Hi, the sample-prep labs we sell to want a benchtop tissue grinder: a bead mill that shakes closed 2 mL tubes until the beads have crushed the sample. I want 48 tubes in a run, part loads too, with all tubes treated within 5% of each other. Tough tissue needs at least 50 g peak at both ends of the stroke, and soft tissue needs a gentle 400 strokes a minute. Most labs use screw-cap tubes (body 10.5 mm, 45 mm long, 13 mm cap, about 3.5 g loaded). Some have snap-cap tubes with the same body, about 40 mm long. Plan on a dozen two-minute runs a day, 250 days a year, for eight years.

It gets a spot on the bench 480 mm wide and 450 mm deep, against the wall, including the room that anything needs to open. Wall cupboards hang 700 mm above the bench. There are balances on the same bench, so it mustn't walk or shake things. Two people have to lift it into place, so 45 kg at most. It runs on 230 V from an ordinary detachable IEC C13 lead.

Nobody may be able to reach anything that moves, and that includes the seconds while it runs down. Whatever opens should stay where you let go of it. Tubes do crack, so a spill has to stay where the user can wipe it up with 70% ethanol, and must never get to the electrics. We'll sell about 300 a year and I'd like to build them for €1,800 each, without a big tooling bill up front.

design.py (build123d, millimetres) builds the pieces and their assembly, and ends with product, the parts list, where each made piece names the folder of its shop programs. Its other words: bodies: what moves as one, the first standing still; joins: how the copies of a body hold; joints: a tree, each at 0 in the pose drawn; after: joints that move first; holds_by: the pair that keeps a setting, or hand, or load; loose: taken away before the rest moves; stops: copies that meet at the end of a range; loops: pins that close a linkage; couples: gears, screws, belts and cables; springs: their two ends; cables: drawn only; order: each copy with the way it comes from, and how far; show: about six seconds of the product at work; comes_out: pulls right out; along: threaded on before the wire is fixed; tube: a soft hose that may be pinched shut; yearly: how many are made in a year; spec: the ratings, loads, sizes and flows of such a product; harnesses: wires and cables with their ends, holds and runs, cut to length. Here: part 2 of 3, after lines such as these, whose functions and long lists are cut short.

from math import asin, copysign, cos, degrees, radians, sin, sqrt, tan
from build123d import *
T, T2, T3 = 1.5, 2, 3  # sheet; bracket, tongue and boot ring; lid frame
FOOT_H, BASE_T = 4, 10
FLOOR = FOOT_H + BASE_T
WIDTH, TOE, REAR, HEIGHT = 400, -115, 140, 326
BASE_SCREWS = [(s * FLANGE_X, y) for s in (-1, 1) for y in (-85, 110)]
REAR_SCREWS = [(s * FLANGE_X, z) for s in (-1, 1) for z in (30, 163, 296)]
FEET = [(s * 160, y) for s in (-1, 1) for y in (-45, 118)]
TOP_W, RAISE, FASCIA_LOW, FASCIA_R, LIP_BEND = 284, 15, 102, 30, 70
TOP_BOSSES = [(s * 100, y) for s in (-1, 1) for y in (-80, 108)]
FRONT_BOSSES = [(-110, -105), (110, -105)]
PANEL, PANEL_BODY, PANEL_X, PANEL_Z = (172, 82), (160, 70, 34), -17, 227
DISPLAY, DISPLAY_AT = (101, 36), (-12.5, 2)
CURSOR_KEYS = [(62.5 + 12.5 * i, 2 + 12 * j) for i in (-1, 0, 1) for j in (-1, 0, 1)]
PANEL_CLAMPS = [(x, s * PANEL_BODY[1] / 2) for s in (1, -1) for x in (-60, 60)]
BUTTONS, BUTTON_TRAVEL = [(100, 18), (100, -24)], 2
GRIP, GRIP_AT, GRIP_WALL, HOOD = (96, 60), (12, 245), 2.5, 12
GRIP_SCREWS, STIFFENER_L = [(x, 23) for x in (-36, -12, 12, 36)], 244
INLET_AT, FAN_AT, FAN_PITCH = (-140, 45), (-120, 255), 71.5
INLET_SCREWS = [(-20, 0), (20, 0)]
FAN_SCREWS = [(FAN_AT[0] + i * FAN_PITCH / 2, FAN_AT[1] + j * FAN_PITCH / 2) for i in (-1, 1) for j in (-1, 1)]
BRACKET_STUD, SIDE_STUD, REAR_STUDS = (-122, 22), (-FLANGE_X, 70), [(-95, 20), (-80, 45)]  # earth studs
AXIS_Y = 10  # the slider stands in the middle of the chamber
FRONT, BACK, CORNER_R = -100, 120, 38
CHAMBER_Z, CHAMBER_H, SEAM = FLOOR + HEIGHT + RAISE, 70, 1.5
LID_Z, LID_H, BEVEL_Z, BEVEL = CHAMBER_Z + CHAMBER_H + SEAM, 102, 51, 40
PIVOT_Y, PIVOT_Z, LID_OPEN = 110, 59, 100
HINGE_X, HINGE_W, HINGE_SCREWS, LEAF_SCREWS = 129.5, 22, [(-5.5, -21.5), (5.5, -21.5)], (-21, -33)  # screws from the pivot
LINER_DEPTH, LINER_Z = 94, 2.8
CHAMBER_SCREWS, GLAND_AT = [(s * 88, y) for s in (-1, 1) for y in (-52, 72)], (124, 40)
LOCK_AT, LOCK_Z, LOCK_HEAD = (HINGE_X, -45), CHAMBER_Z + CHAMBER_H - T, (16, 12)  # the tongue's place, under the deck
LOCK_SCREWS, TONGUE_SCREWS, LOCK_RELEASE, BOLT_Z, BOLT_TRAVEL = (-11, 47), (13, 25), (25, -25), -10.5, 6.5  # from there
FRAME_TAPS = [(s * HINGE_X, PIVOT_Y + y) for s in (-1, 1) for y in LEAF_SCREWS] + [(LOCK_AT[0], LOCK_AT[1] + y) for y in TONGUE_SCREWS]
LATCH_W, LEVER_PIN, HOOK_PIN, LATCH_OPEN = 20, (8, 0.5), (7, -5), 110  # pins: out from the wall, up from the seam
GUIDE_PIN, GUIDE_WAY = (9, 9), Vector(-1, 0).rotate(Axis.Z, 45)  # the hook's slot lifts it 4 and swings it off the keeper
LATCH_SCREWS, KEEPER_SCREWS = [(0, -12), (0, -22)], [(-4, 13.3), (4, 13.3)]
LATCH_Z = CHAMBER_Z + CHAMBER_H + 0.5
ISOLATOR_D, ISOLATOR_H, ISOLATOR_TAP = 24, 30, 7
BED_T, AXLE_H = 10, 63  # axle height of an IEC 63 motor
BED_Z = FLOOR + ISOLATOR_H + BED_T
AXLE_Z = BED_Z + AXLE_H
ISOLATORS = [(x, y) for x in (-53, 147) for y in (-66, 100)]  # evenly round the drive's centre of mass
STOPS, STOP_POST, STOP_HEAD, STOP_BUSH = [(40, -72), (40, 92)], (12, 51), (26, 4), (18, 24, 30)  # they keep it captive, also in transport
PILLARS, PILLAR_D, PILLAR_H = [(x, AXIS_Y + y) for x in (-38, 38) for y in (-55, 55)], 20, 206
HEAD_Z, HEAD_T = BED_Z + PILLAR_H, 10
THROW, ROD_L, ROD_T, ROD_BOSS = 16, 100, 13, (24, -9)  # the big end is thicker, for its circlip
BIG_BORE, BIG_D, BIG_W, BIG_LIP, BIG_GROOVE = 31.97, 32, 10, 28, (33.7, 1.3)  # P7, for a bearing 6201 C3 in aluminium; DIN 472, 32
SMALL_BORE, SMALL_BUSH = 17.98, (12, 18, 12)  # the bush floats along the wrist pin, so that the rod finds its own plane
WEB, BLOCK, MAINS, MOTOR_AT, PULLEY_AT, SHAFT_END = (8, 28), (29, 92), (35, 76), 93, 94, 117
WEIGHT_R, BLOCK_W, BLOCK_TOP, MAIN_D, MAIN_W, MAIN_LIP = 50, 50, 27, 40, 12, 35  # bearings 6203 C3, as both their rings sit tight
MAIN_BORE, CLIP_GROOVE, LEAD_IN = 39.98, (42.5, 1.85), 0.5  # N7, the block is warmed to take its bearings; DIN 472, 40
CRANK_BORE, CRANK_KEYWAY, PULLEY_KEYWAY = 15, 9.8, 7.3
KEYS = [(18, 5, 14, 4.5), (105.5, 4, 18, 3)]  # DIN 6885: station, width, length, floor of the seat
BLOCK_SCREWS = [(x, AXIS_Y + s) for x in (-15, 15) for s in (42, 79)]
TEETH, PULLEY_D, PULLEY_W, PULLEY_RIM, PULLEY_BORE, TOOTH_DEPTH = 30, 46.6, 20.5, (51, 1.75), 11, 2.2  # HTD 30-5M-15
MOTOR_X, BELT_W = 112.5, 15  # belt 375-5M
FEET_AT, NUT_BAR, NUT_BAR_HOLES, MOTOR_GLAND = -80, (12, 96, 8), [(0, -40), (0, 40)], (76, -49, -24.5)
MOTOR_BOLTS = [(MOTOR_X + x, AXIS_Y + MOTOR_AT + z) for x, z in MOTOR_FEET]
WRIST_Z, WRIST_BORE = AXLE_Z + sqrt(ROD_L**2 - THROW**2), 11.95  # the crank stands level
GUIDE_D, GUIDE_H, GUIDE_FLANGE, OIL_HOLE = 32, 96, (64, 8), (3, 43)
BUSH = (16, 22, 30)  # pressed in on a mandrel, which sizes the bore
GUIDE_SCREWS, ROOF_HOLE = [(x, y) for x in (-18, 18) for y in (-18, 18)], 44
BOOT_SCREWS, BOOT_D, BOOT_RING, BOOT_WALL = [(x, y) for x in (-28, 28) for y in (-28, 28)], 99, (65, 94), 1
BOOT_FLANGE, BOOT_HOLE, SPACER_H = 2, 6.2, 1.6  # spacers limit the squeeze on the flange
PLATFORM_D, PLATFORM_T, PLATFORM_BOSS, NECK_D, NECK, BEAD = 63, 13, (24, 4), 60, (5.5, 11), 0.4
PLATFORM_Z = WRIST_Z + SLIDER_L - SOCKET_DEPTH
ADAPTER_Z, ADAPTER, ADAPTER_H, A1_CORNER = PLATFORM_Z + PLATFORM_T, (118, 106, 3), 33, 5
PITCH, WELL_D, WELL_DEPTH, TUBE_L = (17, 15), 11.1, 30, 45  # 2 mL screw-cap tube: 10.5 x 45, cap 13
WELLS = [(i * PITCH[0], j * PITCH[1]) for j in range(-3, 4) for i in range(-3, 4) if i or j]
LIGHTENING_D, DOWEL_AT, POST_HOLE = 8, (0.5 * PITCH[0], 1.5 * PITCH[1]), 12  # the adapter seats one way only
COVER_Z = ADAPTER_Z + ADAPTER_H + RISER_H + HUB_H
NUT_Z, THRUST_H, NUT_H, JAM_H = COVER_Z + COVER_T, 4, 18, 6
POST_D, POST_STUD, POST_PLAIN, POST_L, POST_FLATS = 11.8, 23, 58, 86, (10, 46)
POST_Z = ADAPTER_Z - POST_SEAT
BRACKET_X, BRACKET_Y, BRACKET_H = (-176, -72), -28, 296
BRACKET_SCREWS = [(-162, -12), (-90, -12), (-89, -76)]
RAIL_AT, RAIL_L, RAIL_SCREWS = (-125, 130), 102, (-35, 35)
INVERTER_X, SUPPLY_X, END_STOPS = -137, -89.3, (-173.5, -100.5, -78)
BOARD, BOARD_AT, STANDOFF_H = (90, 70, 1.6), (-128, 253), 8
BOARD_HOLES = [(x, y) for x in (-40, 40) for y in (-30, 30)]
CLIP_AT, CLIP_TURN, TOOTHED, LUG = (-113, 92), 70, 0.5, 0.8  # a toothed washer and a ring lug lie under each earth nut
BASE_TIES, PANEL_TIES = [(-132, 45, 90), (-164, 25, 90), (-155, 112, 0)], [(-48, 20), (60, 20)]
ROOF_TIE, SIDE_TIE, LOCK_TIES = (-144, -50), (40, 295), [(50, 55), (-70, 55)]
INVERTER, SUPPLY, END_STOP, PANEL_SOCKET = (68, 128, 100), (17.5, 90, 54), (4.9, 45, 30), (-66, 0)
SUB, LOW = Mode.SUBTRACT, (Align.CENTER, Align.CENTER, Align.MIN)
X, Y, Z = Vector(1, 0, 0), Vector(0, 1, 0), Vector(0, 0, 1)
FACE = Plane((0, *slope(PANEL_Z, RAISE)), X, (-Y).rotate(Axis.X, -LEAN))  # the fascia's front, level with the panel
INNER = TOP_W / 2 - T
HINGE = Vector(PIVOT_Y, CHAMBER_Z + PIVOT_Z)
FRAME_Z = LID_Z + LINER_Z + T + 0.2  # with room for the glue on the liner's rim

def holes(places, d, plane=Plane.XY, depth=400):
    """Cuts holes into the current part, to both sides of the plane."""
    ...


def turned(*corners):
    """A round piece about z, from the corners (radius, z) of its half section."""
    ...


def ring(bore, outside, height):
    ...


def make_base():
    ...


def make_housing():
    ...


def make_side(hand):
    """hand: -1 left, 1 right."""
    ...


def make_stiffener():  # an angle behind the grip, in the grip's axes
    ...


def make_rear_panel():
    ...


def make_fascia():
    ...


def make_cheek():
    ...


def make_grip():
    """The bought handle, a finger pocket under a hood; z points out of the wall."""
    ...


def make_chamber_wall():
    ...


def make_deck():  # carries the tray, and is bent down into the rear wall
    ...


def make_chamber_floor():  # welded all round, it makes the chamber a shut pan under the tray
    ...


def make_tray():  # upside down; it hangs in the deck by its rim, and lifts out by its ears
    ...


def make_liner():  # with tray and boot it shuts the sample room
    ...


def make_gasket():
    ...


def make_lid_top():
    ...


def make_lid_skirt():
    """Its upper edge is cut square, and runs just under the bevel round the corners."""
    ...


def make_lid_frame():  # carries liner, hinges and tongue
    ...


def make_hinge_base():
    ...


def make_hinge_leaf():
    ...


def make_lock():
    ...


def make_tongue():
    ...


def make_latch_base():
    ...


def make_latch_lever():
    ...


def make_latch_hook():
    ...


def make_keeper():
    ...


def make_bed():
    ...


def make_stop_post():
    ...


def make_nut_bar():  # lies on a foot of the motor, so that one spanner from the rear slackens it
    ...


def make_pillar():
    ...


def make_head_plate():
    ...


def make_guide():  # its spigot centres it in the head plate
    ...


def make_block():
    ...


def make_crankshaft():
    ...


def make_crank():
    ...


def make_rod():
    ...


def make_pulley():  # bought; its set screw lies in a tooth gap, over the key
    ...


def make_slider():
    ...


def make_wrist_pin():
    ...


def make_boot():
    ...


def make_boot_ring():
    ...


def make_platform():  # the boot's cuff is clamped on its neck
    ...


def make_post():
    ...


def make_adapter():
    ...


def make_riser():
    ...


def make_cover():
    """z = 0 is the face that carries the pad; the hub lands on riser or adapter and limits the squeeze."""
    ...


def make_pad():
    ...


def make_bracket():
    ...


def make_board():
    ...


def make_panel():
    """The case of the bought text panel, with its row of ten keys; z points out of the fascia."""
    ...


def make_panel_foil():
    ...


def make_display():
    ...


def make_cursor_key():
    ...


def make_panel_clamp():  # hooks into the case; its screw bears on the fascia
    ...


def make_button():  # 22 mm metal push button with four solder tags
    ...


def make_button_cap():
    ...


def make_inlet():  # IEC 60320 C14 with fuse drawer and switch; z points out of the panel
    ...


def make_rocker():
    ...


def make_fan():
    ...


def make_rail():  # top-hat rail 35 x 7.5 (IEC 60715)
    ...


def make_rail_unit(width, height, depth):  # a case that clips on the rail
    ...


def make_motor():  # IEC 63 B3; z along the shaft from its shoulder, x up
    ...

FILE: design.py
def make_motor_shaft():  # 11 x 23 with its key
    with BuildPart() as p:
        add(turned((0, -30), (5.49, -30), (5.49, 23), (0, 23)))
        with Locations((5, 0, 12)):
            Box(4, 3.97, 16)
    return p.part


def make_belt():
    with BuildPart() as p:
        with BuildSketch():
            SlotCenterToCenter(MOTOR_X, PULLEY_D + 3.4, rotation=90)
            SlotCenterToCenter(MOTOR_X, PULLEY_D, rotation=90, mode=SUB)
        extrude(amount=BELT_W / 2, both=True)
    return p.part


def make_cable_clip():  # P-clip for the motor cable, which runs along x
    with BuildPart() as p:
        with BuildSketch(Plane.YZ):
            with Locations((-2, 1)):
                Rectangle(16, 2)
            with Locations((-10, 4.7)):
                Circle(4.7)
                Circle(3.2, mode=SUB)
        extrude(amount=5, both=True)
        holes([(0, 0)], 5.3)
    return p.part


def make_tie_mount():  # the bundle runs along x
    with BuildPart() as p:
        Box(19, 19, 1.5, align=LOW)
        Box(8, 7, 4.5, align=LOW)
        with Locations((0, 0, 1.5)):
            Box(4, 7, 1.8, align=LOW, mode=SUB)
    return p.part


# ---------------------------------------------------------------- Standard parts
def make_screw(d, length, head):
    shank = [(0, -length), (0.4 * d, -length), (d / 2, 0.1 * d - length)]
    wide, high = {"cap": ({5: 8.5, 6: 10, 8: 13}.get(d), d), "button": (1.9 * d, 0.55 * d), "tapping": (1.9 * d, 0.83 * d), "sunk": (2.24 * d, 0), "set": (d, 0)}[head]
    top = {"sunk": [(d / 2, -0.62 * d), (wide / 2, 0)], "set": [(d / 2, 0)], "cap": [(d / 2, 0), (wide / 2, 0), (wide / 2, high, 0.1 * d)]}.get(
        head, [(d / 2, 0), (wide / 2, 0), (wide / 2, 0.3 * high), (0.4 * d, high, 0.1 * d)])
    with BuildPart() as p:
        add(turned(*shank, *top, (0, high)))
        with BuildSketch(Plane.XY.offset(high)):
            RegularPolygon(d * (0.38 if head == "cap" else 0.27), 6, major_radius=False)
        extrude(amount=-0.4 * d, mode=SUB)
    return p.part


def make_nut(d, flats, height):
    with BuildPart() as p:
        with BuildSketch():
            RegularPolygon(flats / 2, 6, major_radius=False)
            Circle(d / 2, mode=SUB)
        extrude(amount=height)
    return p.part


def make_hex_bolt(d, length, flats, height):
    with BuildPart() as p:
        add(make_nut(d, flats, height))
        add(turned((0, -length), (0.4 * d, -length), (d / 2, 0.1 * d - length), (d / 2, height), (0, height)))
    return p.part


def make_gland():
    with BuildPart() as p:
        add(make_nut(12, 15, 3.5))
        add(turned((3.25, -8), (6, -8), (6, 5.5), (8.35, 5.5), (8.35, 16), (6, 22), (3.25, 22)))
    return p.part


def make_bush(bore, outside, long):
    r = outside / 2 + 0.01
    return turned((bore / 2, 0), (r - 0.3, 0), (r, 0.8), (r, long - 0.8), (r - 0.3, long), (bore / 2, long))


def make_clinch(d):
    r = d / 2
    return turned((r, -0.9), (r + 0.7, -0.9), (r + 0.7, 0), (r + 1.9, 0), (r + 1.9, 2), (r, 2))


def make_pin(d, length):
    return turned((0, 0), (0.4 * d, 0), (d / 2, 0.1 * d), (d / 2, length - 0.1 * d), (0.4 * d, length), (0, length))


def make_stud():
    return turned((0, 0), (2, 0), (2, 11.5), (1.5, 12), (0, 12))


def make_clip(bore, outside, thick, gap):
    with BuildPart() as p:
        add(ring(bore, outside, thick))
        Box(outside, gap, 2 * thick, align=(Align.MIN, Align.CENTER, Align.CENTER), mode=SUB)
    return p.part


def make_key(width, length):
    with BuildPart() as p:
        with BuildSketch(Plane.YZ):
            SlotOverall(length, width, rotation=90)
        extrude(amount=width)
    return p.part


def make_weld_boss():
    return turned((0, 0), (4, 0), (4, RAISE - T), (2, RAISE - T), (2, 4), (0, 4))


def make_isolator():
    r, high, tap = ISOLATOR_D / 2, ISOLATOR_H, ISOLATOR_TAP
    return turned((0, tap), (3, tap), (3, 0), (r, 0), (r, high), (3, high), (3, high - tap), (0, high - tap))


def make_foot():
    return turned((0, 0), (15, 0), (12.6, -FOOT_H), (0, -FOOT_H))


def make_stop_bush():
    bore, body, rim = (d / 2 for d in STOP_BUSH)
    return turned((bore, -BED_T), (body + 0.15, -BED_T), (body + 0.15, 0), (rim, 0), (rim, 3), (bore, 3))


def make_grommet(bore, hole):
    r, rim = hole / 2, hole / 2 + 2
    return turned((bore / 2, -2), (rim, -2), (rim, 0), (r, 0), (r, T), (rim, T), (rim, T + 2), (bore / 2, T + 2))


def make_tube():
    return turned((0, 0), (5.25, 0), (5.25, TUBE_L - 8), (6.5, TUBE_L - 8), (6.5, TUBE_L), (0, TUBE_L))


def make_hand_nut():
    with BuildPart() as p:
        with BuildSketch(Plane.XY.offset(8)):
            Circle(25)
            with PolarLocations(28, 6):
                Circle(9, mode=SUB)
        extrude(amount=NUT_H - 8)
        fillet(p.edges().filter_by(Axis.Z), 2)
        add(turned((0, 2), (6, 2), (6, THRUST_H), (10.5, THRUST_H), (10.5, 8), (0, 8)))
        holes([(0, 0)], 8)
    return p.part


def make_thrust_ring():  # the hand nut turns on it by balls, so that its torque goes into the thread
    return turned((4.2, 0), (10.5, 0), (10.5, THRUST_H), (6.03, THRUST_H), (6.03, 1.5), (4.2, 1.5))


def make_jam_nut():
    with BuildPart() as p:
        with BuildSketch():
            Circle(15)
            with PolarLocations(15.5, 20):
                Circle(1.3, mode=SUB)
            Circle(4, mode=SUB)
        extrude(amount=JAM_H)
    return p.part


# ---------------------------------------------------------------- Assembly
def on(x, y, z, up=Z, along=None):
    """A place whose own z points along up."""
    return Plane((x, y, z), along or (Y if up.X else X), up).location


TIES = [*[("Base-1", Pos(x, y, FLOOR) * Rot(0, 0, turn)) for x, y, turn in BASE_TIES],
        ("Housing-1", on(*ROOF_TIE, FLOOR + HEIGHT - T, -Z, Y)),
        *[("Text panel-1", Pos(0, 0, FLOOR) * FACE.location * Pos(PANEL_X + x, y, -PANEL_BODY[2]) * Rot(180, 0, 0)) for x, y in PANEL_TIES],
        ("Left side-1", on(T - WIDTH / 2, SIDE_TIE[0], FLOOR + SIDE_TIE[1], X)), *[("Housing-1", on(x, y, FLOOR + HEIGHT - T, -Z)) for x, y in LOCK_TIES]]
CLIP = Pos(*CLIP_AT, FLOOR) * Rot(0, 0, CLIP_TURN)


if __name__ == "__main__":
    body, chamber, lid = Pos(0, 0, FLOOR), Pos(0, 0, CHAMBER_Z), Pos(0, 0, LID_Z)
    face, rear = body * FACE.location, on(0, REAR, FLOOR, -Y)
    panel, inlet = face * Pos(PANEL_X, 0), on(INLET_AT[0], REAR, FLOOR + INLET_AT[1], Y, -X)
    grips = [on(s * WIDTH / 2, GRIP_AT[0], FLOOR + GRIP_AT[1], s * X, s * Y) for s in (-1, 1)]
    latch = on(0, FRONT, LATCH_Z, -X, -Y)
    axle, motor = on(0, AXIS_Y, AXLE_Z, Y, Z), on(MOTOR_X, AXIS_Y + MOTOR_AT, AXLE_Z, Y, Z)
    crank, small_end = axle * Rot(0, 0, 90), axle * Pos(WRIST_Z - AXLE_Z, 0)
    big_end = axle * Pos(0, -THROW) * Rot(0, 0, degrees(asin(THROW / ROD_L)))
    pulleys = [crank * Pos(0, 0, PULLEY_AT), motor * Pos(0, 0, PULLEY_AT - MOTOR_AT)]
    guide, lock, hinges = Pos(0, AXIS_Y, HEAD_Z + HEAD_T), Pos(*LOCK_AT, LOCK_Z), [Pos(s * HINGE_X, HINGE.X, HINGE.Y) for s in (-1, 1)]
    board = on(BOARD_AT[0], BRACKET_Y - T2 + STANDOFF_H, FLOOR + BOARD_AT[1], Y, -X)
    studs = [on(BRACKET_STUD[0], BRACKET_Y - T2, FLOOR + BRACKET_STUD[1], Y), on(*SIDE_STUD, FLOOR), *[rear * Pos(p) for p in REAR_STUDS]]
    flip, boot_z, roof_z = Rot(180, 0, 0), CHAMBER_Z + T, FLOOR + HEIGHT - T
    bonds = [*[on(x, y, roof_z, -Z) for x, y in TOP_BOSSES], *[face * Pos(x, y, -RAISE - T) * flip for x, y in FRONT_BOSSES],
             *[on(x, y, boot_z) for x, y in CHAMBER_SCREWS]]  # screws whose toothed washers earth fascia and chamber
    m3, m4, m4_short, m4_clinch = make_screw(3, 6, "button"), make_screw(4, 8, "button"), make_screw(4, 6, "button"), make_clinch(4)
    m8, sunk, tube = make_screw(8, 25, "cap"), make_screw(6, 16, "sunk"), make_tube()
    assembly = Compound(children=[
        body * make_base(),  # Base-1
        *[Pos(x, y, FOOT_H) * make_foot() for x, y in FEET],  # Foot
        body * make_housing(),  # Housing-1
        body * make_side(-1),  # Left side-1
        body * make_side(1),  # Right side-1
        *[Pos(x, y, FLOOR + T) * make_clinch(5) for x, y in BASE_SCREWS],  # Base nut
        *[on(x, y, FOOT_H, -Z) * make_screw(5, 16, "sunk") for x, y in BASE_SCREWS],  # Base screw
        *[rear * Pos(x, z, 2 * T) * m4_clinch for x, z in REAR_SCREWS],  # Rear nut
        rear * make_rear_panel(),  # Rear panel-1
        *[rear * Pos(p) * flip * m4 for p in REAR_SCREWS],  # Rear screw
        *[g * make_grip() for g in grips],  # Grip
        *[g * make_stiffener() for g in grips],  # Stiffener
        *[g * Pos(x, y, -2 * T) * flip * make_screw(2.9, 9.5, "tapping") for g in grips for x, y in GRIP_SCREWS],  # Grip screw
        body * make_fascia(),  # Fascia-1
        *[on(x, 0, FLOOR, X) * make_cheek() for x in (-TOP_W / 2, INNER)],  # Cheek
        *[on(x, y, CHAMBER_Z - T, -Z) * make_weld_boss() for x, y in TOP_BOSSES],  # Weld boss
        *[face * Pos(x, y, -T) * flip * make_weld_boss() for x, y in FRONT_BOSSES],  # Weld boss
        *[b * Pos(0, 0, TOOTHED) * m4 for b in bonds[:6]],  # Fascia screw
        *[on(x, AXIS_Y + y, CHAMBER_Z - T, -Z) * m4_clinch for x, y in BOOT_SCREWS],  # Boot nut
        *[on(x, y, CHAMBER_Z - T, -Z) * m4_clinch for x, y in CHAMBER_SCREWS],  # Chamber nut
        Pos(*GLAND_AT, roof_z) * make_grommet(16, 20),  # Grommet-1
        Pos(0, AXIS_Y, roof_z) * make_grommet(GUIDE_D + 6, ROOF_HOLE),  # Roof grommet-1
        panel * make_panel(),  # Text panel-1
        panel * Pos(0, 0, 3) * make_panel_foil(),  # Panel foil-1
        panel * Pos(*DISPLAY_AT, 1.5) * make_display(),  # Display-1
        *[panel * Pos(x, y, 3) * make_cursor_key() for x, y in CURSOR_KEYS],  # Cursor key
        *[panel * Pos(x, y) * Rot(0, 0, 180 * (y < 0)) * make_panel_clamp() for x, y in PANEL_CLAMPS],  # Panel clamp
        *[face * Pos(p) * make_button() for p in BUTTONS],  # Button
        *[face * Pos(p) * make_button_cap() for p in BUTTONS],  # Button cap
        *[face * Pos(x, y, -T) * flip * make_nut(22, 25, 3) for x, y in BUTTONS],  # Button nut
        chamber * make_chamber_wall(),  # Chamber wall-1
        chamber * make_deck(),  # Deck-1
        chamber * make_chamber_floor(),  # Chamber floor-1
        *[b * Pos(0, 0, TOOTHED) * m4 for b in bonds[6:]],  # Chamber screw
        Pos(*GLAND_AT, boot_z) * make_gland(),  # Gland-1
        on(*GLAND_AT, CHAMBER_Z, -Z) * make_nut(12, 18, 6),  # Gland nut-1
        lock * make_lock(),  # Guard lock-1
        lock * on(0, -4, BOLT_Z, Y) * make_pin(6, 29),  # Lock bolt-1
        *[lock * Pos(0, y, T) * m4 for y in LOCK_SCREWS],  # Lock screw
        lid * make_lid_skirt(),  # Lid skirt-1
        lid * make_lid_top(),  # Lid top-1
        Pos(0, 0, FRAME_Z) * make_lid_frame(),  # Lid frame-1
        lid * Pos(0, AXIS_Y, LINER_Z) * make_liner(),  # Liner-1
        lid * Pos(0, AXIS_Y, LINER_Z) * make_gasket(),  # Gasket-1
        lock * make_tongue(),  # Tongue-1
        *[h * make_hinge_base() for h in hinges],  # Hinge base
        *[h * make_hinge_leaf() for h in hinges],  # Hinge leaf
        *[on(x, y, FRAME_Z - t, -Z) * m4_short for (x, y), t in zip(FRAME_TAPS, (3, 3, 3, 3, T2, T2))],  # Lid screw
        *[h * on(x, BACK - 2 - PIVOT_Y, z, Y) * m4 for h in hinges for x, z in HINGE_SCREWS],  # Hinge rear screw
        *[on(s * TOP_W / 2, HINGE.X, HINGE.Y, s * X) * m3 for s in (-1, 1)],  # Hinge screw
        latch * make_latch_base(),  # Latch base-1
        latch * make_latch_lever(),  # Latch lever-1
        latch * make_latch_hook(),  # Latch hook-1
        latch * make_keeper(),  # Keeper-1
        *[on(x, FRONT + T, LATCH_Z + z, Y) * m3 for x, z in LATCH_SCREWS + KEEPER_SCREWS],  # Latch screw
        *[Pos(x, y, FLOOR) * make_isolator() for x, y in ISOLATORS],  # Isolator
        *[Pos(x, y, BED_Z) * sunk for x, y in ISOLATORS],  # Isolator screw
        *[on(x, y, FOOT_H, -Z) * sunk for x, y in ISOLATORS],  # Isolator screw
        Pos(0, 0, BED_Z) * make_bed(),  # Bed-1
        *[Pos(x, y, BED_Z) * make_stop_bush() for x, y in STOPS],  # Stop bush
        *[Pos(x, y, FLOOR) * make_stop_post() for x, y in STOPS],  # Stop post
        *[on(x, y, FOOT_H, -Z) * sunk for x, y in STOPS],  # Stop screw
        *[Pos(x, y, BED_Z) * make_pillar() for x, y in PILLARS],  # Pillar
        Pos(0, AXIS_Y, HEAD_Z) * make_head_plate(),  # Head plate-1
        *[on(x, y, BED_Z - BED_T, -Z) * m8 for x, y in BLOCK_SCREWS + PILLARS],  # Frame screw
        *[Pos(x, y, HEAD_Z + HEAD_T) * m8 for x, y in PILLARS],  # Frame screw
        guide * make_guide(),  # Guide-1
        *[guide * Pos(0, 0, z) * make_bush(*BUSH) for z in (-HEAD_T, GUIDE_H - BUSH[2])],  # Bush
        guide * Pos(0, 0, BUSH[2] - HEAD_T) * ring(*BUSH[:2], HEAD_T + GUIDE_H - 2 * BUSH[2]),  # Oil felt-1
        *[guide * Pos(x, y, GUIDE_FLANGE[1]) * make_screw(5, 16, "cap") for x, y in GUIDE_SCREWS],  # Guide screw
        axle * make_block(),  # Bearing block-1
        crank * make_crankshaft(),  # Crankshaft-1
        *[axle * Pos(0, 0, s) * ring(17, 24.4, MAIN_W) for s in MAINS],  # Main inner ring
        *[axle * Pos(0, 0, s) * ring(24.45, MAIN_D, MAIN_W) for s in MAINS],  # Main outer ring
        axle * Pos(0, 0, MAINS[0] - 1.8) * make_clip(35.5, CLIP_GROOVE[0], 1.75, 10),  # Circlip-1
        crank * Pos(KEYS[0][3], 0, KEYS[0][0]) * make_key(*KEYS[0][1:3]),  # Crank key-1
        crank * Pos(KEYS[1][3], 0, KEYS[1][0]) * make_key(*KEYS[1][1:3]),  # Pulley key-1
        crank * make_crank(),  # Crank-1
        big_end * make_rod(),  # Rod-1
        big_end * Pos(0, 0, -BIG_W / 2) * ring(12, 18.4, BIG_W),  # Big inner ring-1
        big_end * Pos(0, 0, -BIG_W / 2) * ring(18.45, BIG_D, BIG_W),  # Big outer ring-1
        big_end * Pos(0, 0, -BIG_W / 2 - 1.25) * make_clip(28, BIG_GROOVE[0], 1.2, 8),  # Rod clip-1
        big_end * Pos(0, 0, -6.6) * ring(6.4, 18, 1.6),  # Crank washer-1
        big_end * Pos(0, 0, -6.6) * flip * make_screw(6, 16, "button"),  # Crank screw-1
        small_end * Pos(0, 0, -SMALL_BUSH[2] / 2) * make_bush(*SMALL_BUSH),  # Small end bush-1
        small_end * make_wrist_pin(),  # Wrist pin-1
        small_end * Pos(0, 0, 14.22) * make_clip(9, 18.5, 1.1, 7.6),  # Wrist clip-1
        Pos(0, AXIS_Y, WRIST_Z) * make_slider(),  # Slider-1
        motor * make_motor(),  # Motor-1
        motor * make_motor_shaft(),  # Motor shaft-1
        *[on(x, y, BED_Z - BED_T, -Z) * ring(6.4, 18, 1.6) for x, y in MOTOR_BOLTS],  # Motor washer
        *[on(x, y, BED_Z - BED_T - 1.6, -Z) * make_hex_bolt(6, 30, 10, 4) for x, y in MOTOR_BOLTS],  # Motor bolt
        *[Pos(x, AXIS_Y + MOTOR_AT + FEET_AT, BED_Z + 8) * make_nut_bar() for x, _ in MOTOR_BOLTS[::2]],  # Nut bar
        *[p * make_pulley() for p in pulleys],  # Pulley
        *[p * on(17, 0, PULLEY_W / 2, X) * make_screw(4, 10, "set") for p in pulleys],  # Set screw
        axle * Pos(0, MOTOR_X / 2, PULLEY_AT + PULLEY_W / 2) * make_belt(),  # Belt-1
        on(0, AXIS_Y, LID_Z, -Z) * make_tray(),  # Tray-1
        Pos(0, AXIS_Y, boot_z) * make_boot(),  # Boot-1
        *[Pos(x, AXIS_Y + y, boot_z) * ring(4.2, 6, SPACER_H) for x, y in BOOT_SCREWS],  # Boot spacer
        Pos(0, AXIS_Y, boot_z + SPACER_H) * make_boot_ring(),  # Boot ring-1
        *[Pos(x, AXIS_Y + y, boot_z + SPACER_H + T2) * make_screw(4, 10, "button") for x, y in BOOT_SCREWS],  # Boot screw
        Pos(0, AXIS_Y, PLATFORM_Z + NECK[0] + 0.2) * ring(NECK_D + 1.6, NECK_D + 2.8, 5),  # Boot clamp-1
        Pos(0, AXIS_Y, PLATFORM_Z) * make_platform(),  # Platform-1
        Pos(DOWEL_AT[0], AXIS_Y + DOWEL_AT[1], PLATFORM_Z + PLATFORM_BOSS[1]) * make_pin(6, 16),  # Dowel-1
        Pos(0, AXIS_Y, POST_Z) * make_post(),  # Post-1
        Pos(0, AXIS_Y, ADAPTER_Z) * make_adapter(),  # Adapter-1
        *[Pos(x, AXIS_Y + y, ADAPTER_Z + ADAPTER_H - WELL_DEPTH) * tube for x, y in WELLS],  # Tube
        Pos(0, AXIS_Y, ADAPTER_Z + ADAPTER_H) * make_riser(),  # Riser-1
        Pos(0, AXIS_Y, COVER_Z) * make_cover(),  # Cover-1
        Pos(0, AXIS_Y, COVER_Z) * make_pad(),  # Pad-1
        Pos(0, AXIS_Y, NUT_Z) * make_thrust_ring(),  # Thrust ring-1
        Pos(0, AXIS_Y, NUT_Z) * make_hand_nut(),  # Hand nut-1
        Pos(0, AXIS_Y, NUT_Z + NUT_H) * make_jam_nut(),  # Jam nut-1
        body * make_bracket(),  # Bracket-1
        *[Pos(x, y, FLOOR + T2) * make_screw(5, 10, "button") for x, y in [*BRACKET_SCREWS, CLIP_AT]],  # Bracket screw
        CLIP * make_cable_clip(),  # Cable clip-1
        *[place * make_tie_mount() for _, place in TIES],  # Tie mount
        *[on(RAIL_AT[0] + x, BRACKET_Y - T2, FLOOR + RAIL_AT[1], -Y) * m4_clinch for x in RAIL_SCREWS],  # Rail nut
        on(RAIL_AT[0], BRACKET_Y, FLOOR + RAIL_AT[1], Y) * make_rail(),  # Rail-1
        *[on(RAIL_AT[0] + x, BRACKET_Y + 1, FLOOR + RAIL_AT[1], Y) * m4 for x in RAIL_SCREWS],  # Rail screw
        on(INVERTER_X, BRACKET_Y, FLOOR + RAIL_AT[1], Y) * make_rail_unit(*INVERTER),  # Inverter-1
        on(SUPPLY_X, BRACKET_Y, FLOOR + RAIL_AT[1], Y) * make_rail_unit(*SUPPLY),  # Supply-1
        *[on(x, BRACKET_Y, FLOOR + RAIL_AT[1], Y) * make_rail_unit(*END_STOP) for x in END_STOPS],  # End stop
        *[board * Pos(x, y, -STANDOFF_H) * ring(3, 4.2, STANDOFF_H) for x, y in BOARD_HOLES],  # Standoff
        board * make_board(),  # Control board-1
        *[board * Pos(x, y, BOARD[2]) * m3 for x, y in BOARD_HOLES],  # Board screw
        *[s * make_stud() for s in studs],  # Earth stud
        *[s * Pos(0, 0, t) * ring(4.3, 8, TOOTHED) for s, t in zip(studs, (T2, T, T, T))],  # Earth washer
        *[b * ring(4.3, 8, TOOTHED) for b in bonds],  # Earth washer
        *[s * Pos(0, 0, t + TOOTHED + LUG) * make_nut(4, 7, 3.2) for s, t in zip(studs, (T2, T, T, T))],  # Earth nut
        inlet * make_inlet(),  # Inlet-1
        inlet * Pos(0, 15) * make_rocker(),  # Rocker-1
        *[inlet * Pos(x, y, 2.5) * make_screw(3, 10, "button") for x, y in INLET_SCREWS],  # Inlet screw
        *[inlet * Pos(x, y, -T) * flip * make_nut(3, 5.5, 4) for x, y in INLET_SCREWS],  # Inlet nut
        rear * Pos(*FAN_AT, T) * make_fan(),  # Fan-1
        *[rear * Pos(p) * flip * make_screw(4.8, 13, "tapping") for p in FAN_SCREWS],  # Fan screw
    ])


# ---------------------------------------------------------------- Product
def of(name, last, first=1):
    return [f"{name}-{n}" for n in range(first, last + 1)]


def made(folder, material, finish):
    return {"folder": folder, "material": material, "finish": finish}


def bought(name, finish, material=None, grams=None, **more):
    return {"bought": name, "finish": finish, **({"material": material} if material else {}), **({"grams": grams} if grams else {}), **more}


def thread(d, pitch, start, end, male=False):
    return {"male": male, "d": d, "pitch": pitch, "from": list(start), "to": list(end)}


def tapped(d, pitch, *spans):
    return [thread(d, pitch, (0, 0, a), (0, 0, b)) for a, b in spans]


def put(copies, way=None, travel=30, **more):
    step = {"put": [copies] if isinstance(copies, str) else copies, **more}
    return {**step, "from": list(way), "travel": travel} if way else step


def wall_threads(places):
    return [thread(3, 0.5, (0, z, -x), (5.5, z, -x)) for x, z in places]


def on_face(x, y, z=0):
    return list(FACE.from_local_coords((x, y, z)) + Z * FLOOR)


def on_latch(out, up):
    return [0, FRONT - out, LATCH_Z + up]


def end(copy, by, at, out, row=X, **more):
    return {"on": copy, "by": by, "at": list(at), "out": list(out), "row": list(row), **more}


def plug(ref, **more):
    return {"board": "Control board-1", "ref": ref, **more}


def terminals(copy, x, y, side, pitch):
    """A row of screw terminals on top of a rail unit (side 1) or under it (-1)."""
    middle, (_, height, _) = (INVERTER_X, INVERTER) if copy == "Inverter-1" else (SUPPLY_X, SUPPLY)
    return end(copy, "ferrule", (middle + x, y, FLOOR + RAIL_AT[1] + side * height / 2), side * Z, pitch=pitch)


def rear_ring(n):
    x, z = REAR_STUDS[n - 3]
    return end(f"Earth stud-{n}", "ring M4", (x, REAR - T - TOOTHED, FLOOR + z), -X, -Y)


def tie(n, bundle):
    mount = Plane(TIES[n - 1][1])
    return {"tie": f"Tie mount-{n}", "at": list(mount.origin + mount.z_dir * (4.6 + bundle / 2)), "along": list(mount.x_dir)}


def wires(a, b, size, amps, *cores):
    """cores: (net, pin at a, pin at b, colour)."""
    return [[net, f"{a}.{i}", f"{b}.{j}", f"{size} {colour}", amps] for net, i, j, colour in cores]


def act(name, joint, grip, at, by, curve, **more):
    return {"act": name, "joint": joint, "from": curve[0][0], "to": curve[-1][0], "grip": grip, "at": list(at), "hold": "Base-1", "by": by,
            "curve": curve, "source": "worked", **more}


WHITE, TEAL, DARK, BLACK = "#ecedf2 paint", "#66b4b6 paint", "#2b2b2e plastic", "#1c1c1e paint"
SHEET, PLATE, ALU, SHAFT, INOX = "steel DC01", "mild steel S235", "aluminium 6061-T6", "alloy steel 42CrMo4", "stainless steel 304"
FREE_CUTTING, ACETAL = "free-cutting steel 11SMnPb30", "acetal (POM)"
LATCH, TEXT_PANEL = "over-centre draw latch 20 x 58, self-releasing", "text panel 24 V 3 W, 192 x 64 LCD, RS-485"
BUTTON, HAND_NUT = "metal push button 22 mm, momentary, 1 NO + 1 NC, 24 V 2 A", "star nut M8, 50 x 18, with a built-in thrust ball bearing"
LOCK = "solenoid guard lock 24 V 3 W, IP67, spring to lock, 2 positively opened contacts, manual release"
TORQUE_HINGE = "concealed torque hinge 2 N m with a stop at 100 degrees"
MOTOR, INLET = "three-phase induction motor IEC 63 B3, 4-pole, 230 V 180 W", "IEC C14 inlet 250 V 10 A with rocker switch and fuse T3.15 A"
OUT, TUBES = FACE.z_dir, of("Tube", len(WELLS))
NUT_TURNS = {"jam nut": 360 * (POST_Z + POST_L - NUT_Z - NUT_H) / 1.25, "hand nut": 360 * (POST_Z + POST_L - NUT_Z) / 1.25}
UNLATCHED = {"lock": BOLT_TRAVEL, "latch": LATCH_OPEN}
OPENED, LOWEST = {**UNLATCHED, "lid": LID_OPEN}, AXLE_Z + ROD_L - THROW - WRIST_Z
ASIDE = {"cover": 450, "riser": 400, "adapter": 330, "tray": 310}
GLAND_MOUTH = (MOTOR_X + MOTOR_GLAND[1], AXIS_Y + MOTOR_AT + MOTOR_GLAND[2], AXLE_Z + MOTOR_GLAND[0])
MAINS_WIRE, EARTH, INLET_TABS = "0.75 mm2", "green-yellow", (INLET_AT[0], REAR - 27, FLOOR + INLET_AT[1] - 12)

product = {
    "name": "48-place tissue grinder (bead mill)",
    "yearly": 300,
    "pieces": {
        "Base": made("base", PLATE, BLACK),
        "Housing": made("housing", SHEET, WHITE),
        "Left side": made("left_side", SHEET, WHITE),
        "Right side": made("right_side", SHEET, WHITE),
        "Stiffener": made("stiffener", SHEET, WHITE),
        "Rear panel": made("rear_panel", SHEET, WHITE),
        "Fascia": made("fascia", SHEET, TEAL),
        "Cheek": made("cheek", SHEET, TEAL),
        "Chamber wall": made("chamber_wall", SHEET, WHITE),
        "Deck": made("deck", SHEET, WHITE),
        "Chamber floor": made("chamber_floor", SHEET, WHITE),
        "Tray": made("tray", "PP", "#e4e4e0 plastic"),
        "Liner": made("liner", "ABS", "#e4e4e0 plastic"),
        "Gasket": made("gasket", "foam", "black foam"),
        "Lid skirt": made("lid_skirt", SHEET, WHITE),
        "Lid top": made("lid_top", SHEET, WHITE),
        "Lid frame": made("lid_frame", SHEET, WHITE),
        "Bed": made("bed", PLATE, "zinc steel"),
        "Pillar": made("pillar", FREE_CUTTING, "zinc steel"),
        "Stop post": made("stop_post", FREE_CUTTING, "zinc steel"),
        "Nut bar": made("nut_bar", PLATE, "zinc steel"),
        "Head plate": made("head_plate", PLATE, "zinc steel"),
        "Guide": made("guide", ALU, "aluminium"),
        "Bearing block": made("bearing_block", ALU, "aluminium"),
        "Crankshaft": made("crankshaft", SHAFT, "steel"),
        "Crank": made("crank", SHAFT, "blackened steel"),
        "Rod": made("rod", "aluminium 7075-T6", "aluminium"),
        "Wrist pin": made("wrist_pin", SHAFT, "steel"),
        "Slider": made("slider", SHAFT, "chrome"),
        "Boot": made("boot", "silicone", "black rubber"),
        "Boot ring": made("boot_ring", INOX, "stainless steel"),
        "Platform": made("platform", ALU, "aluminium"),
        "Post": made("post", "stainless steel 303", "stainless steel"),
        "Adapter": made("adapter", ACETAL, "#f0f0ec plastic"),
        "Riser": made("riser", ALU, "aluminium"),
        "Cover": made("cover", ALU, "aluminium"),
        "Pad": made("pad", "foam", "#b5482f foam"),  # closed-cell silicone sponge
        "Bracket": made("bracket", SHEET, "zinc steel"),
        "Control board": made("control_board", "FR4", "green"),
        **{name: {"bought": size} for name, size in {
            "Foot": "FOOT 30x4", "Base nut": "CLINCH M5", "Base screw": "ISO10642 M5x16", "Rear nut": "CLINCH M4", "Rear screw": "ISO7380 M4x8",
            "Grip screw": "TAPPING 2.9x9.5", "Fascia screw": "ISO7380 M4x8", "Boot nut": "CLINCH M4", "Chamber nut": "CLINCH M4",
            "Chamber screw": "ISO7380 M4x8", "Gland": "GLAND M12", "Gland nut": "ISO4035 M12x1.5", "Lock screw": "ISO7380 M4x8",
            "Lid screw": "ISO7380 M4x6", "Hinge rear screw": "ISO7380 M4x8", "Latch screw": "ISO7380 M3x6", "Isolator screw": "ISO10642 M6x16",
            "Stop screw": "ISO10642 M6x16", "Frame screw": "ISO4762 M8x25", "Guide screw": "ISO4762 M5x16",
            "Crank screw": "ISO7380 M6x16", "Wrist clip": "DIN6799 9", "Motor bolt": "ISO4017 M6x30",
            "Set screw": "ISO4026 M4x10", "Boot screw": "ISO7380 M4x10", "Dowel": "ISO2338 6x16", "Bracket screw": "ISO7380 M5x10",
            "Rail nut": "CLINCH M4", "Rail screw": "ISO7380 M4x8", "Standoff": "STANDOFF M3x8", "Board screw": "ISO7380 M3x6",
            "Earth stud": "STUD M4x12", "Earth nut": "ISO4032 M4", "Inlet screw": "ISO7380 M3x10", "Inlet nut": "ISO10511 M3",
            "Fan screw": "TAPPING 4.8x13"}.items()},
        **{f"{place} {side} ring": bought(f"sealed ball bearing {size}", "steel", "bearing steel 100Cr6")
           for place, size in (("Main", "6203-2RS C3"), ("Big", "6201-2RS C3")) for side in ("inner", "outer")},
        "Grip": bought("recessed handle 96 x 60, screwed from behind", DARK, "ABS"),
        "Hinge screw": bought("ISO7380 M3x6", "blackened steel"),
        "Hinge base": bought(TORQUE_HINGE, "stainless steel", "zinc", threads=[
            *[thread(3, 0.5, (s * HINGE_W / 2, 0, 0), (s * (HINGE_W / 2 - 5.5), 0, 0)) for s in (-1, 1)],
            *[thread(4, 0.7, (x, 6.5, z), (x, -2.5, z)) for x, z in HINGE_SCREWS]]),
        "Hinge leaf": bought(TORQUE_HINGE, "stainless steel", INOX),
        "Weld boss": bought("stud-welding bush M4, 8 x 13.5 (ISO 13918)", "steel", PLATE, threads=tapped(4, 0.7, (RAISE - T, 4))),
        "Earth washer": bought("toothed (serrated) lock washer DIN 6798 A 4.3", "zinc steel", "spring steel"),
        "Grommet": bought("cable grommet 16 x 20 x 1.5", "black rubber", "rubber"),
        "Roof grommet": bought("open grommet 38 x 44 x 1.5", "black rubber", "rubber NBR"),
        "Text panel": bought(TEXT_PANEL, "#44494c plastic", "ABS", 300),
        "Panel foil": bought(TEXT_PANEL, "#c2c2c8 plastic", "PET"),
        "Display": bought(TEXT_PANEL, "#1b1b1d plastic", "glass"),
        "Cursor key": bought(TEXT_PANEL, "#e8e8ea plastic", "PET"),
        "Panel clamp": bought("panel mounting clamp with screw", "zinc steel", "steel"),
        "Button": bought(BUTTON, "stainless steel", INOX, 25, threads=[thread(22, 1, (0, 0, 0), (0, 0, -16), True)]),
        "Button cap": bought(BUTTON, "#3a3836 paint", INOX, 3),
        "Button nut": bought("panel nut M22 x 1", "nickel", "brass", threads=tapped(22, 1, (0, 3))),
        "Guard lock": bought(LOCK, DARK, "PA6-GF30", 130, threads=[thread(4, 0.7, (0, y, 0), (0, y, -9)) for y in LOCK_SCREWS]),
        "Lock bolt": bought(LOCK, "stainless steel", INOX),
        "Tongue": bought("angled actuator for a guard lock", "stainless steel", INOX),
        "Latch base": bought(LATCH, BLACK, "steel", threads=wall_threads(LATCH_SCREWS)),
        "Latch lever": bought(LATCH, BLACK, "steel"),
        "Latch hook": bought(LATCH, BLACK, "steel"),

        "Keeper": bought("keeper for a draw latch", BLACK, "steel", threads=wall_threads(KEEPER_SCREWS)),
        "Isolator": bought("damped spring mount 24 x 30 under 37 N, 2 N/mm (1.2 sideways), M6 both ends, bump stop after 4 mm", "black rubber", None, 35,
                           threads=tapped(6, 1, (0, ISOLATOR_TAP), (ISOLATOR_H, ISOLATOR_H - ISOLATOR_TAP))),
        "Stop bush": bought("rubber top-hat bush 18 x 24 x 10", "black rubber", "rubber NR"),
        "Bush": bought("oil-filled bronze bush 16 x 22 x 30 (ISO 2795)", "bronze", "sintered bronze"),
        "Oil felt": bought("oil-soaked felt tube 16 x 22 x 46", "#d8d0b8 felt", "felt"),
        "Small end bush": bought("oil-filled bronze bush 12 x 18 x 12 (ISO 2795)", "bronze", "sintered bronze"),
        "Rod clip": bought("internal circlip DIN 472 32 x 1.2", "blackened steel", "spring steel", flexible=True),
        "Circlip": bought("internal circlip DIN 472 40 x 1.75", "blackened steel", "spring steel", flexible=True),
        "Crank key": bought("parallel key DIN 6885 A 5 x 5 x 14", "steel", "steel C45"),
        "Pulley key": bought("parallel key DIN 6885 A 4 x 4 x 18", "steel", "steel C45"),
        "Crank washer": bought("large washer ISO 7093 M6", "zinc steel", "steel"),
        "Motor washer": bought("large washer ISO 7093 M6", "zinc steel", "steel"),
        "Motor": bought(MOTOR, "#56718f paint", "aluminium", 4200),
        "Motor shaft": bought(MOTOR, "steel", "steel C45"),
        "Pulley": bought("timing pulley HTD 30-5M-15, two flanges, no hub, bore 11 with keyway", "blackened steel", "steel C45",
                         threads=[thread(4, 0.7, (PULLEY_D / 2 - TOOTH_DEPTH, 0, PULLEY_W / 2), (PULLEY_KEYWAY, 0, PULLEY_W / 2))]),
        "Belt": bought("toothed belt HTD 375-5M-15", "black rubber", "rubber CR"),
        "Boot spacer": bought("spacer 4.2 x 6 x 1.6", "stainless steel", INOX),
        "Boot clamp": bought("stepless ear clamp 62 x 5", "stainless steel", INOX),
        "Tube": bought("screw-cap tube 2 mL, 10.5 x 45, filled with beads", "#e6e2d6 plastic", "PP medical", 3.5, prop=True),
        "Hand nut": bought(HAND_NUT, DARK, "PA6-GF30", 30, threads=tapped(8, 1.25, (2, NUT_H))),
        "Thrust ring": bought(HAND_NUT, "stainless steel", INOX),
        "Jam nut": bought("flat knurled nut M8, 30 x 6", "stainless steel", INOX, threads=tapped(8, 1.25, (0, JAM_H))),
        "Cable clip": bought("nylon P-clip 6.4", "#e8e4d8 plastic", "PA6"),
        "Tie mount": bought("self-adhesive cable tie mount 19 x 19", "#e8e4d8 plastic", "PA6"),
        "Rail": bought("top-hat rail 35 x 7.5", "zinc steel", "steel"),
        "End stop": bought("snap-on end bracket for rail 35", "#8c9096 plastic", "PA6 V0"),
        "Inverter": bought("frequency inverter 230 V 0.4 kW, RS-485, safe torque off, standstill relay, for rail", DARK, "PC-ABS V0", 700),
        "Supply": bought("power supply 230 V to 24 V 15 W, class II, for rail", "#8c9096 plastic", "PC V0", 80),
        "Inlet": bought(INLET, DARK, "PA6 V0", 35),
        "Rocker": bought(INLET, "#b3261e plastic", "PA6 V0"),
        "Fan": bought("fan 80 x 25, 24 V 2 W", DARK, "PBT-GF30", 85),
    },
    "bodies": {
        "frame": ["Base-1"],
        "rotor": ["Motor shaft-1", "Pulley-2", "Set screw-2"],
        "crank": ["Crankshaft-1", "Crank-1", "Crank key-1", "Pulley key-1", "Pulley-1", "Set screw-1", *of("Main inner ring", 2),
                  "Big inner ring-1", "Crank washer-1", "Crank screw-1"],
        "rod": ["Rod-1", "Big outer ring-1", "Rod clip-1", "Small end bush-1"],
        # Only the boot's cuff rides with the slider; its flange is clamped to the chamber's floor
        "slider": ["Slider-1", "Wrist pin-1", "Wrist clip-1", "Boot-1", "Boot clamp-1", "Platform-1", "Dowel-1", "Post-1"],
        "tray": ["Tray-1"],
        "adapter": ["Adapter-1", *TUBES[1:]],
        "tube": TUBES[:1],
        "riser": ["Riser-1"],
        "cover": ["Cover-1", "Pad-1"],
        "hand nut": ["Hand nut-1"],
        "thrust ring": ["Thrust ring-1"],
        "jam nut": ["Jam nut-1"],
        "lid": ["Lid skirt-1", "Lid top-1", "Lid frame-1", "Liner-1", "Gasket-1", "Tongue-1", *of("Hinge leaf", 2), *of("Lid screw", 6),
                "Keeper-1", *of("Latch screw", 4, 3)],
        "lever": ["Latch lever-1"],
        "hook": ["Latch hook-1"],
        "bolt": ["Lock bolt-1"],
        "start": ["Button cap-1"],
        "stop": ["Button cap-2"],
        "rocker": ["Rocker-1"],
    },
    "joins": [
        *[[a, b, "weld"] for a, others in {  # TIG seams, ground flush; bosses are stud welded, stiffeners spot welded
            "Housing-1": ["Left side-1", "Right side-1"], "Fascia-1": of("Cheek", 2) + of("Weld boss", 6),
            "Chamber wall-1": ["Deck-1", "Chamber floor-1"], "Deck-1": ["Chamber floor-1"],
            "Left side-1": ["Stiffener-1"], "Right side-1": ["Stiffener-2"],
            "Lid skirt-1": ["Lid top-1", "Lid frame-1"], "Lid top-1": ["Lid frame-1"]}.items() for b in others],
        *[[a, b, "press"] for a, others in {
            "Left side-1": of("Base nut", 2) + of("Rear nut", 3) + ["Earth stud-2"], "Right side-1": of("Base nut", 4, 3) + of("Rear nut", 6, 4),
            "Fascia-1": of("Boot nut", 4) + of("Chamber nut", 4), "Bed-1": of("Stop bush", 2), "Rear panel-1": of("Earth stud", 4, 3),
            "Bracket-1": of("Rail nut", 2) + of("Standoff", 4) + ["Earth stud-1"], "Guide-1": of("Bush", 2),
            "Crankshaft-1": of("Main inner ring", 2) + ["Crank-1"], "Crank-1": ["Big inner ring-1"], "Rod-1": ["Big outer ring-1", "Small end bush-1"],
            "Wrist pin-1": ["Slider-1"], "Platform-1": ["Dowel-1"], "Bearing block-1": of("Main outer ring", 2)}.items() for b in others],
        *[["Base-1", foot, "glue"] for foot in of("Foot", 4)], ["Lid frame-1", "Liner-1", "glue"], ["Liner-1", "Gasket-1", "glue"], ["Cover-1", "Pad-1", "glue"],
        *[[screw, b, "glue"] for screw, b in (  # threadlocker
            ("Post-1", "Slider-1"), ("Crank screw-1", "Crank-1"), *zip(of("Set screw", 2), of("Pulley", 2)), *zip(of("Guide screw", 4), 4 * ["Head plate-1"]),
            *zip(of("Frame screw", 12), 4 * ["Bearing block-1"] + 2 * of("Pillar", 4)), *zip(of("Isolator screw", 8), 2 * of("Isolator", 4)))],
        *[[copy, f"Tie mount-{n}", "glue"] for n, (copy, _) in enumerate(TIES, 1)],
        *[[clamp, "Text panel-1", "clamp"] for clamp in of("Panel clamp", 4)],
        *[[unit, "Rail-1", "snap"] for unit in ("Inverter-1", "Supply-1", *of("End stop", 3))], ["Boot clamp-1", "Boot-1", "crimp"], ["Boot-1", "Platform-1", "clamp"],
        # The panel comes as one unit, and its membrane keys give a few tenths under the finger
        *[["Text panel-1", part, "glue"] for part in ["Panel foil-1", "Display-1", *of("Cursor key", 9)]],
    ],
    "joints": [
        {"name": "motor", "type": "hinge", "on": "frame", "moves": "rotor", "at": [MOTOR_X, AXIS_Y + MOTOR_AT, AXLE_Z], "axis": [0, 1, 0]},
        {"name": "crank", "type": "hinge", "on": "frame", "moves": "crank", "at": [0, AXIS_Y + MAINS[0], AXLE_Z], "axis": [0, 1, 0]},
        {"name": "rod", "type": "hinge", "on": "crank", "moves": "rod", "at": [-THROW, AXIS_Y, AXLE_Z], "axis": [0, 1, 0]},
        {"name": "stroke", "type": "slide", "on": "frame", "moves": "slider", "at": [0, AXIS_Y, HEAD_Z + HEAD_T], "axis": [0, 0, 1],
         "range": [LOWEST, LOWEST + 2 * THROW]},
        {"name": "latch", "type": "hinge", "on": "frame", "moves": "lever", "at": on_latch(*LEVER_PIN), "axis": [-1, 0, 0], "range": [0, LATCH_OPEN],
         "holds_by": ["Latch lever-1", "Latch base-1"]},
        {"name": "hook", "type": "hinge", "on": "lever", "moves": "hook", "at": on_latch(*HOOK_PIN), "axis": [1, 0, 0]},
        {"name": "lid", "type": "hinge", "on": "frame", "moves": "lid", "at": [0, HINGE.X, HINGE.Y], "axis": [-1, 0, 0], "range": [0, LID_OPEN],
         "after": UNLATCHED, "holds_by": ["Hinge leaf-1", "Hinge base-1"]},
        {"name": "lock", "type": "slide", "on": "frame", "moves": "bolt", "at": [*LOCK_AT, LOCK_Z + BOLT_Z], "axis": [0, 1, 0], "range": [0, BOLT_TRAVEL]},
        *[{"name": nut, "type": "screw", "on": "slider", "moves": nut, "at": [0, AXIS_Y, NUT_Z], "axis": [0, 0, 1], "pitch": 1.25,
           "range": [0, NUT_TURNS[nut]], "comes_out": True, "after": {**OPENED, **first}}
          for nut, first in (("jam nut", {}), ("hand nut", {"jam nut": NUT_TURNS["jam nut"]}))],
        {"name": "thrust ring", "type": "hinge", "on": "hand nut", "moves": "thrust ring", "at": [0, AXIS_Y, NUT_Z + THRUST_H], "axis": [0, 0, 1]},
        *[{"name": name, "type": "slide", "on": "frame" if name == "tray" else "slider", "moves": name, "at": [0, AXIS_Y, ADAPTER_Z], "axis": [0, 0, 1],
           "range": [0, ASIDE[name]], "loose": True, "after": {**OPENED, **NUT_TURNS, **dict(list(ASIDE.items())[:n])}} for n, name in enumerate(ASIDE)],
        {"name": "tube", "type": "slide", "on": "adapter", "moves": "tube", "at": [WELLS[0][0], AXIS_Y + WELLS[0][1], ADAPTER_Z], "axis": [0, 0, 1],
         "range": [0, 50], "loose": True, "after": {**OPENED, **NUT_TURNS, "cover": ASIDE["cover"]}},
        *[{"name": name, "type": "slide", "on": "frame", "moves": name, "at": on_face(*p), "axis": list(-OUT), "range": [0, BUTTON_TRAVEL]}
          for name, p in zip(("start", "stop"), BUTTONS)],
        {"name": "mains", "type": "hinge", "on": "frame", "moves": "rocker", "at": [INLET_AT[0], REAR, FLOOR + INLET_AT[1] + 15], "axis": [0, 0, 1],
         "range": [0, 16], "holds_by": ["Rocker-1", "Inlet-1"]},
    ],
    "couples": [{"follows": "crank", "drive": "motor", "between": ["Pulley-1", "Pulley-2"], "belt": "Belt-1"}],
    "loops": [{"between": ["rod", "slider"], "at": [0, AXIS_Y, WRIST_Z], "axis": [0, 1, 0]},
              {"between": ["hook", "frame"], "type": "slot", "at": on_latch(*GUIDE_PIN), "axis": [1, 0, 0], "along": [0, -GUIDE_WAY.X, GUIDE_WAY.Y]}],
    "stops": [*[{"joint": "lid", "at": LID_OPEN, "between": [f"Hinge leaf-{n}", f"Hinge base-{n}"]} for n in (1, 2)],
              {"joint": "latch", "at": 0, "between": ["Latch lever-1", "Latch base-1"]}],
    # The boot is a bellows that folds and unfolds with the stroke; it has no preload and returns nothing
    "springs": [{"copy": "Boot-1", "from": ["frame", [0, AXIS_Y, CHAMBER_Z + T]], "to": ["slider", [0, AXIS_Y, PLATFORM_Z + NECK[1]]]}],
    "order": [
        put("Base-1"), put(of("Foot", 4), -Z),
        {"group": "link", "steps": [
            put("Rod-1"), put(["Big inner ring-1", "Big outer ring-1"], -Y), put("Rod clip-1", -Y), put("Small end bush-1", -Y),
            put("Slider-1", Z, 50), put("Wrist pin-1", -Y, 40), put("Wrist clip-1", -Z, 15)]},
        {"group": "shaft", "steps": [
            put("Crankshaft-1"), put(["Main inner ring-1", "Main outer ring-1"], -Y, 45), put(["Main inner ring-2", "Main outer ring-2"], Y, 45)]},
        {"group": "guide", "steps": [put("Guide-1"), put("Bush-1", -Z, 35), put("Oil felt-1", Z, 80), put("Bush-2", Z, 35)]},
        {"group": "drive", "steps": [
            put("Bearing block-1"), put("@shaft", -Y, 100), put("Circlip-1", -Y), put(["Crank key-1", "Pulley key-1"], X), put("Crank-1", -Y),
            put("@link", -Y), put("Crank washer-1", -Y), put("Crank screw-1", -Y), put("Bed-1", -Z), put(of("Frame screw", 4), -Z), put(of("Stop bush", 2), Z),
            put(of("Isolator", 4), -Z), put(of("Isolator screw", 4), Z), put(of("Pillar", 4), Z), put(of("Frame screw", 8, 5), -Z),
            put("Head plate-1", Z, 150), put(of("Frame screw", 12, 9), Z), put("@guide", Z, 150), put(of("Guide screw", 4), Z),
            put(["Motor-1", "Motor shaft-1"], X, 140), put(of("Pulley", 2), Y), put("Set screw-1", X), put("Set screw-2", Z),
            put("Belt-1", in_place="threaded"),  # looped over the flanges while the motor is slack
            put(of("Nut bar", 2), Y, 140), put(of("Motor washer", 4), -Z), put(of("Motor bolt", 4), -Z, 40)]},
        put("@drive", Z), put(of("Isolator screw", 8, 5), -Z), put(of("Stop post", 2), Z, 50), put(of("Stop screw", 2), -Z),
        {"group": "electrics", "steps": [
            put("Bracket-1"), put(of("Rail nut", 2) + of("Standoff", 4) + ["Earth stud-1"], -Y), put("Rail-1", Y), put(of("Rail screw", 2), Y),
            put("Control board-1", Y), put(of("Board screw", 4), Y)]},
        put("@electrics", Z), put(["Cable clip-1", *of("Tie mount", 3)], Z), put(of("Bracket screw", 4), Z), put(["Supply-1", "Inverter-1"], Y),
        put(of("End stop", 3), Y), put("Earth washer-1", Y), put("Earth nut-1", Y),
        {"group": "fascia", "steps": [
            put("Fascia-1"), put(of("Boot nut", 4) + of("Chamber nut", 4), -Z), put(of("Weld boss", 4), -Z), put(of("Weld boss", 6, 5), -OUT),
            put("Cheek-1", -X), put("Cheek-2", X), put(["Text panel-1", "Panel foil-1", "Display-1", *of("Cursor key", 9)], OUT, 45),
            put(of("Panel clamp", 2), FACE.y_dir, 10), put(of("Panel clamp", 4, 3), -FACE.y_dir, 10),
            put(["Button-1", "Button cap-1"], OUT, 40), put(["Button-2", "Button cap-2"], OUT, 40), put(of("Button nut", 2), -OUT, 40),
            put(of("Tie mount", 6, 5), -OUT)]},
        {"group": "left", "steps": [put("Left side-1"), put("Stiffener-1", X), put(of("Base nut", 2), Z), put(of("Rear nut", 3), -Y), put("Earth stud-2", -Z)]},
        {"group": "right", "steps": [put("Right side-1"), put("Stiffener-2", -X), put(of("Base nut", 4, 3), Z), put(of("Rear nut", 6, 4), -Y)]},
        {"group": "housing", "steps": [
            put("Housing-1"), put("@left", -X), put("@right", X), put("Grip-1", -X), put("Grip-2", X), put(of("Grip screw", 4), X),
            put(of("Grip screw", 8, 5), -X), put(["Grommet-1", "Roof grommet-1"], Z),
            put("@fascia", Vector(0, -5, 1), 60), put(of("Earth washer", 8, 5), -Z), put(of("Fascia screw", 4), -Z),
            put(of("Earth washer", 10, 9), -OUT), put(of("Fascia screw", 6, 5), -OUT), put("Earth washer-2", Z), put("Tie mount-7", X),
            put(["Tie mount-4", *of("Tie mount", 9, 8)], -Z)]},
        put("@housing", Z, 400), put(of("Base screw", 4), -Z), put("Earth nut-2", path=[[0, 0, 15], [18, 0, 0], [0, 80, 0]]),
        {"group": "chamber", "steps": [
            put("Chamber wall-1"), put("Deck-1", Z), put("Chamber floor-1", -Z), put(["Latch base-1", "Latch lever-1", "Latch hook-1"], -Y),
            put(of("Latch screw", 2), path=[[0, 60, 0], [0, 0, 40]]), put("Gland-1", path=[[0, 0, 10], [-60, 0, 0], [0, 0, 70]]), put("Gland nut-1", -Z),
            put(["Guard lock-1", "Lock bolt-1"], path=[[0, 0, -6], [-70, 0, 0], [0, 0, 60]]), put(of("Lock screw", 2), Z)]},
        put("@chamber", Z, 70), put(of("Earth washer", 14, 11), Z), put(of("Chamber screw", 4), Z),
        put("Boot-1", Z, 70), put(of("Boot spacer", 4), Z, 5), put("Boot ring-1", Z, 70), put(of("Boot screw", 4), Z), put("Boot clamp-1", Z),
        put("Platform-1", Z), put("Dowel-1", Z), put("Post-1", Z), put("Tray-1", Z, 150), put("Adapter-1", Z, 90), put(TUBES, Z, 35), put("Riser-1", Z, 55),
        {"group": "cover", "steps": [put("Cover-1"), put("Pad-1", -Z)]}, put("@cover", Z, 55), put(["Hand nut-1", "Thrust ring-1"], Z), put("Jam nut-1", Z),
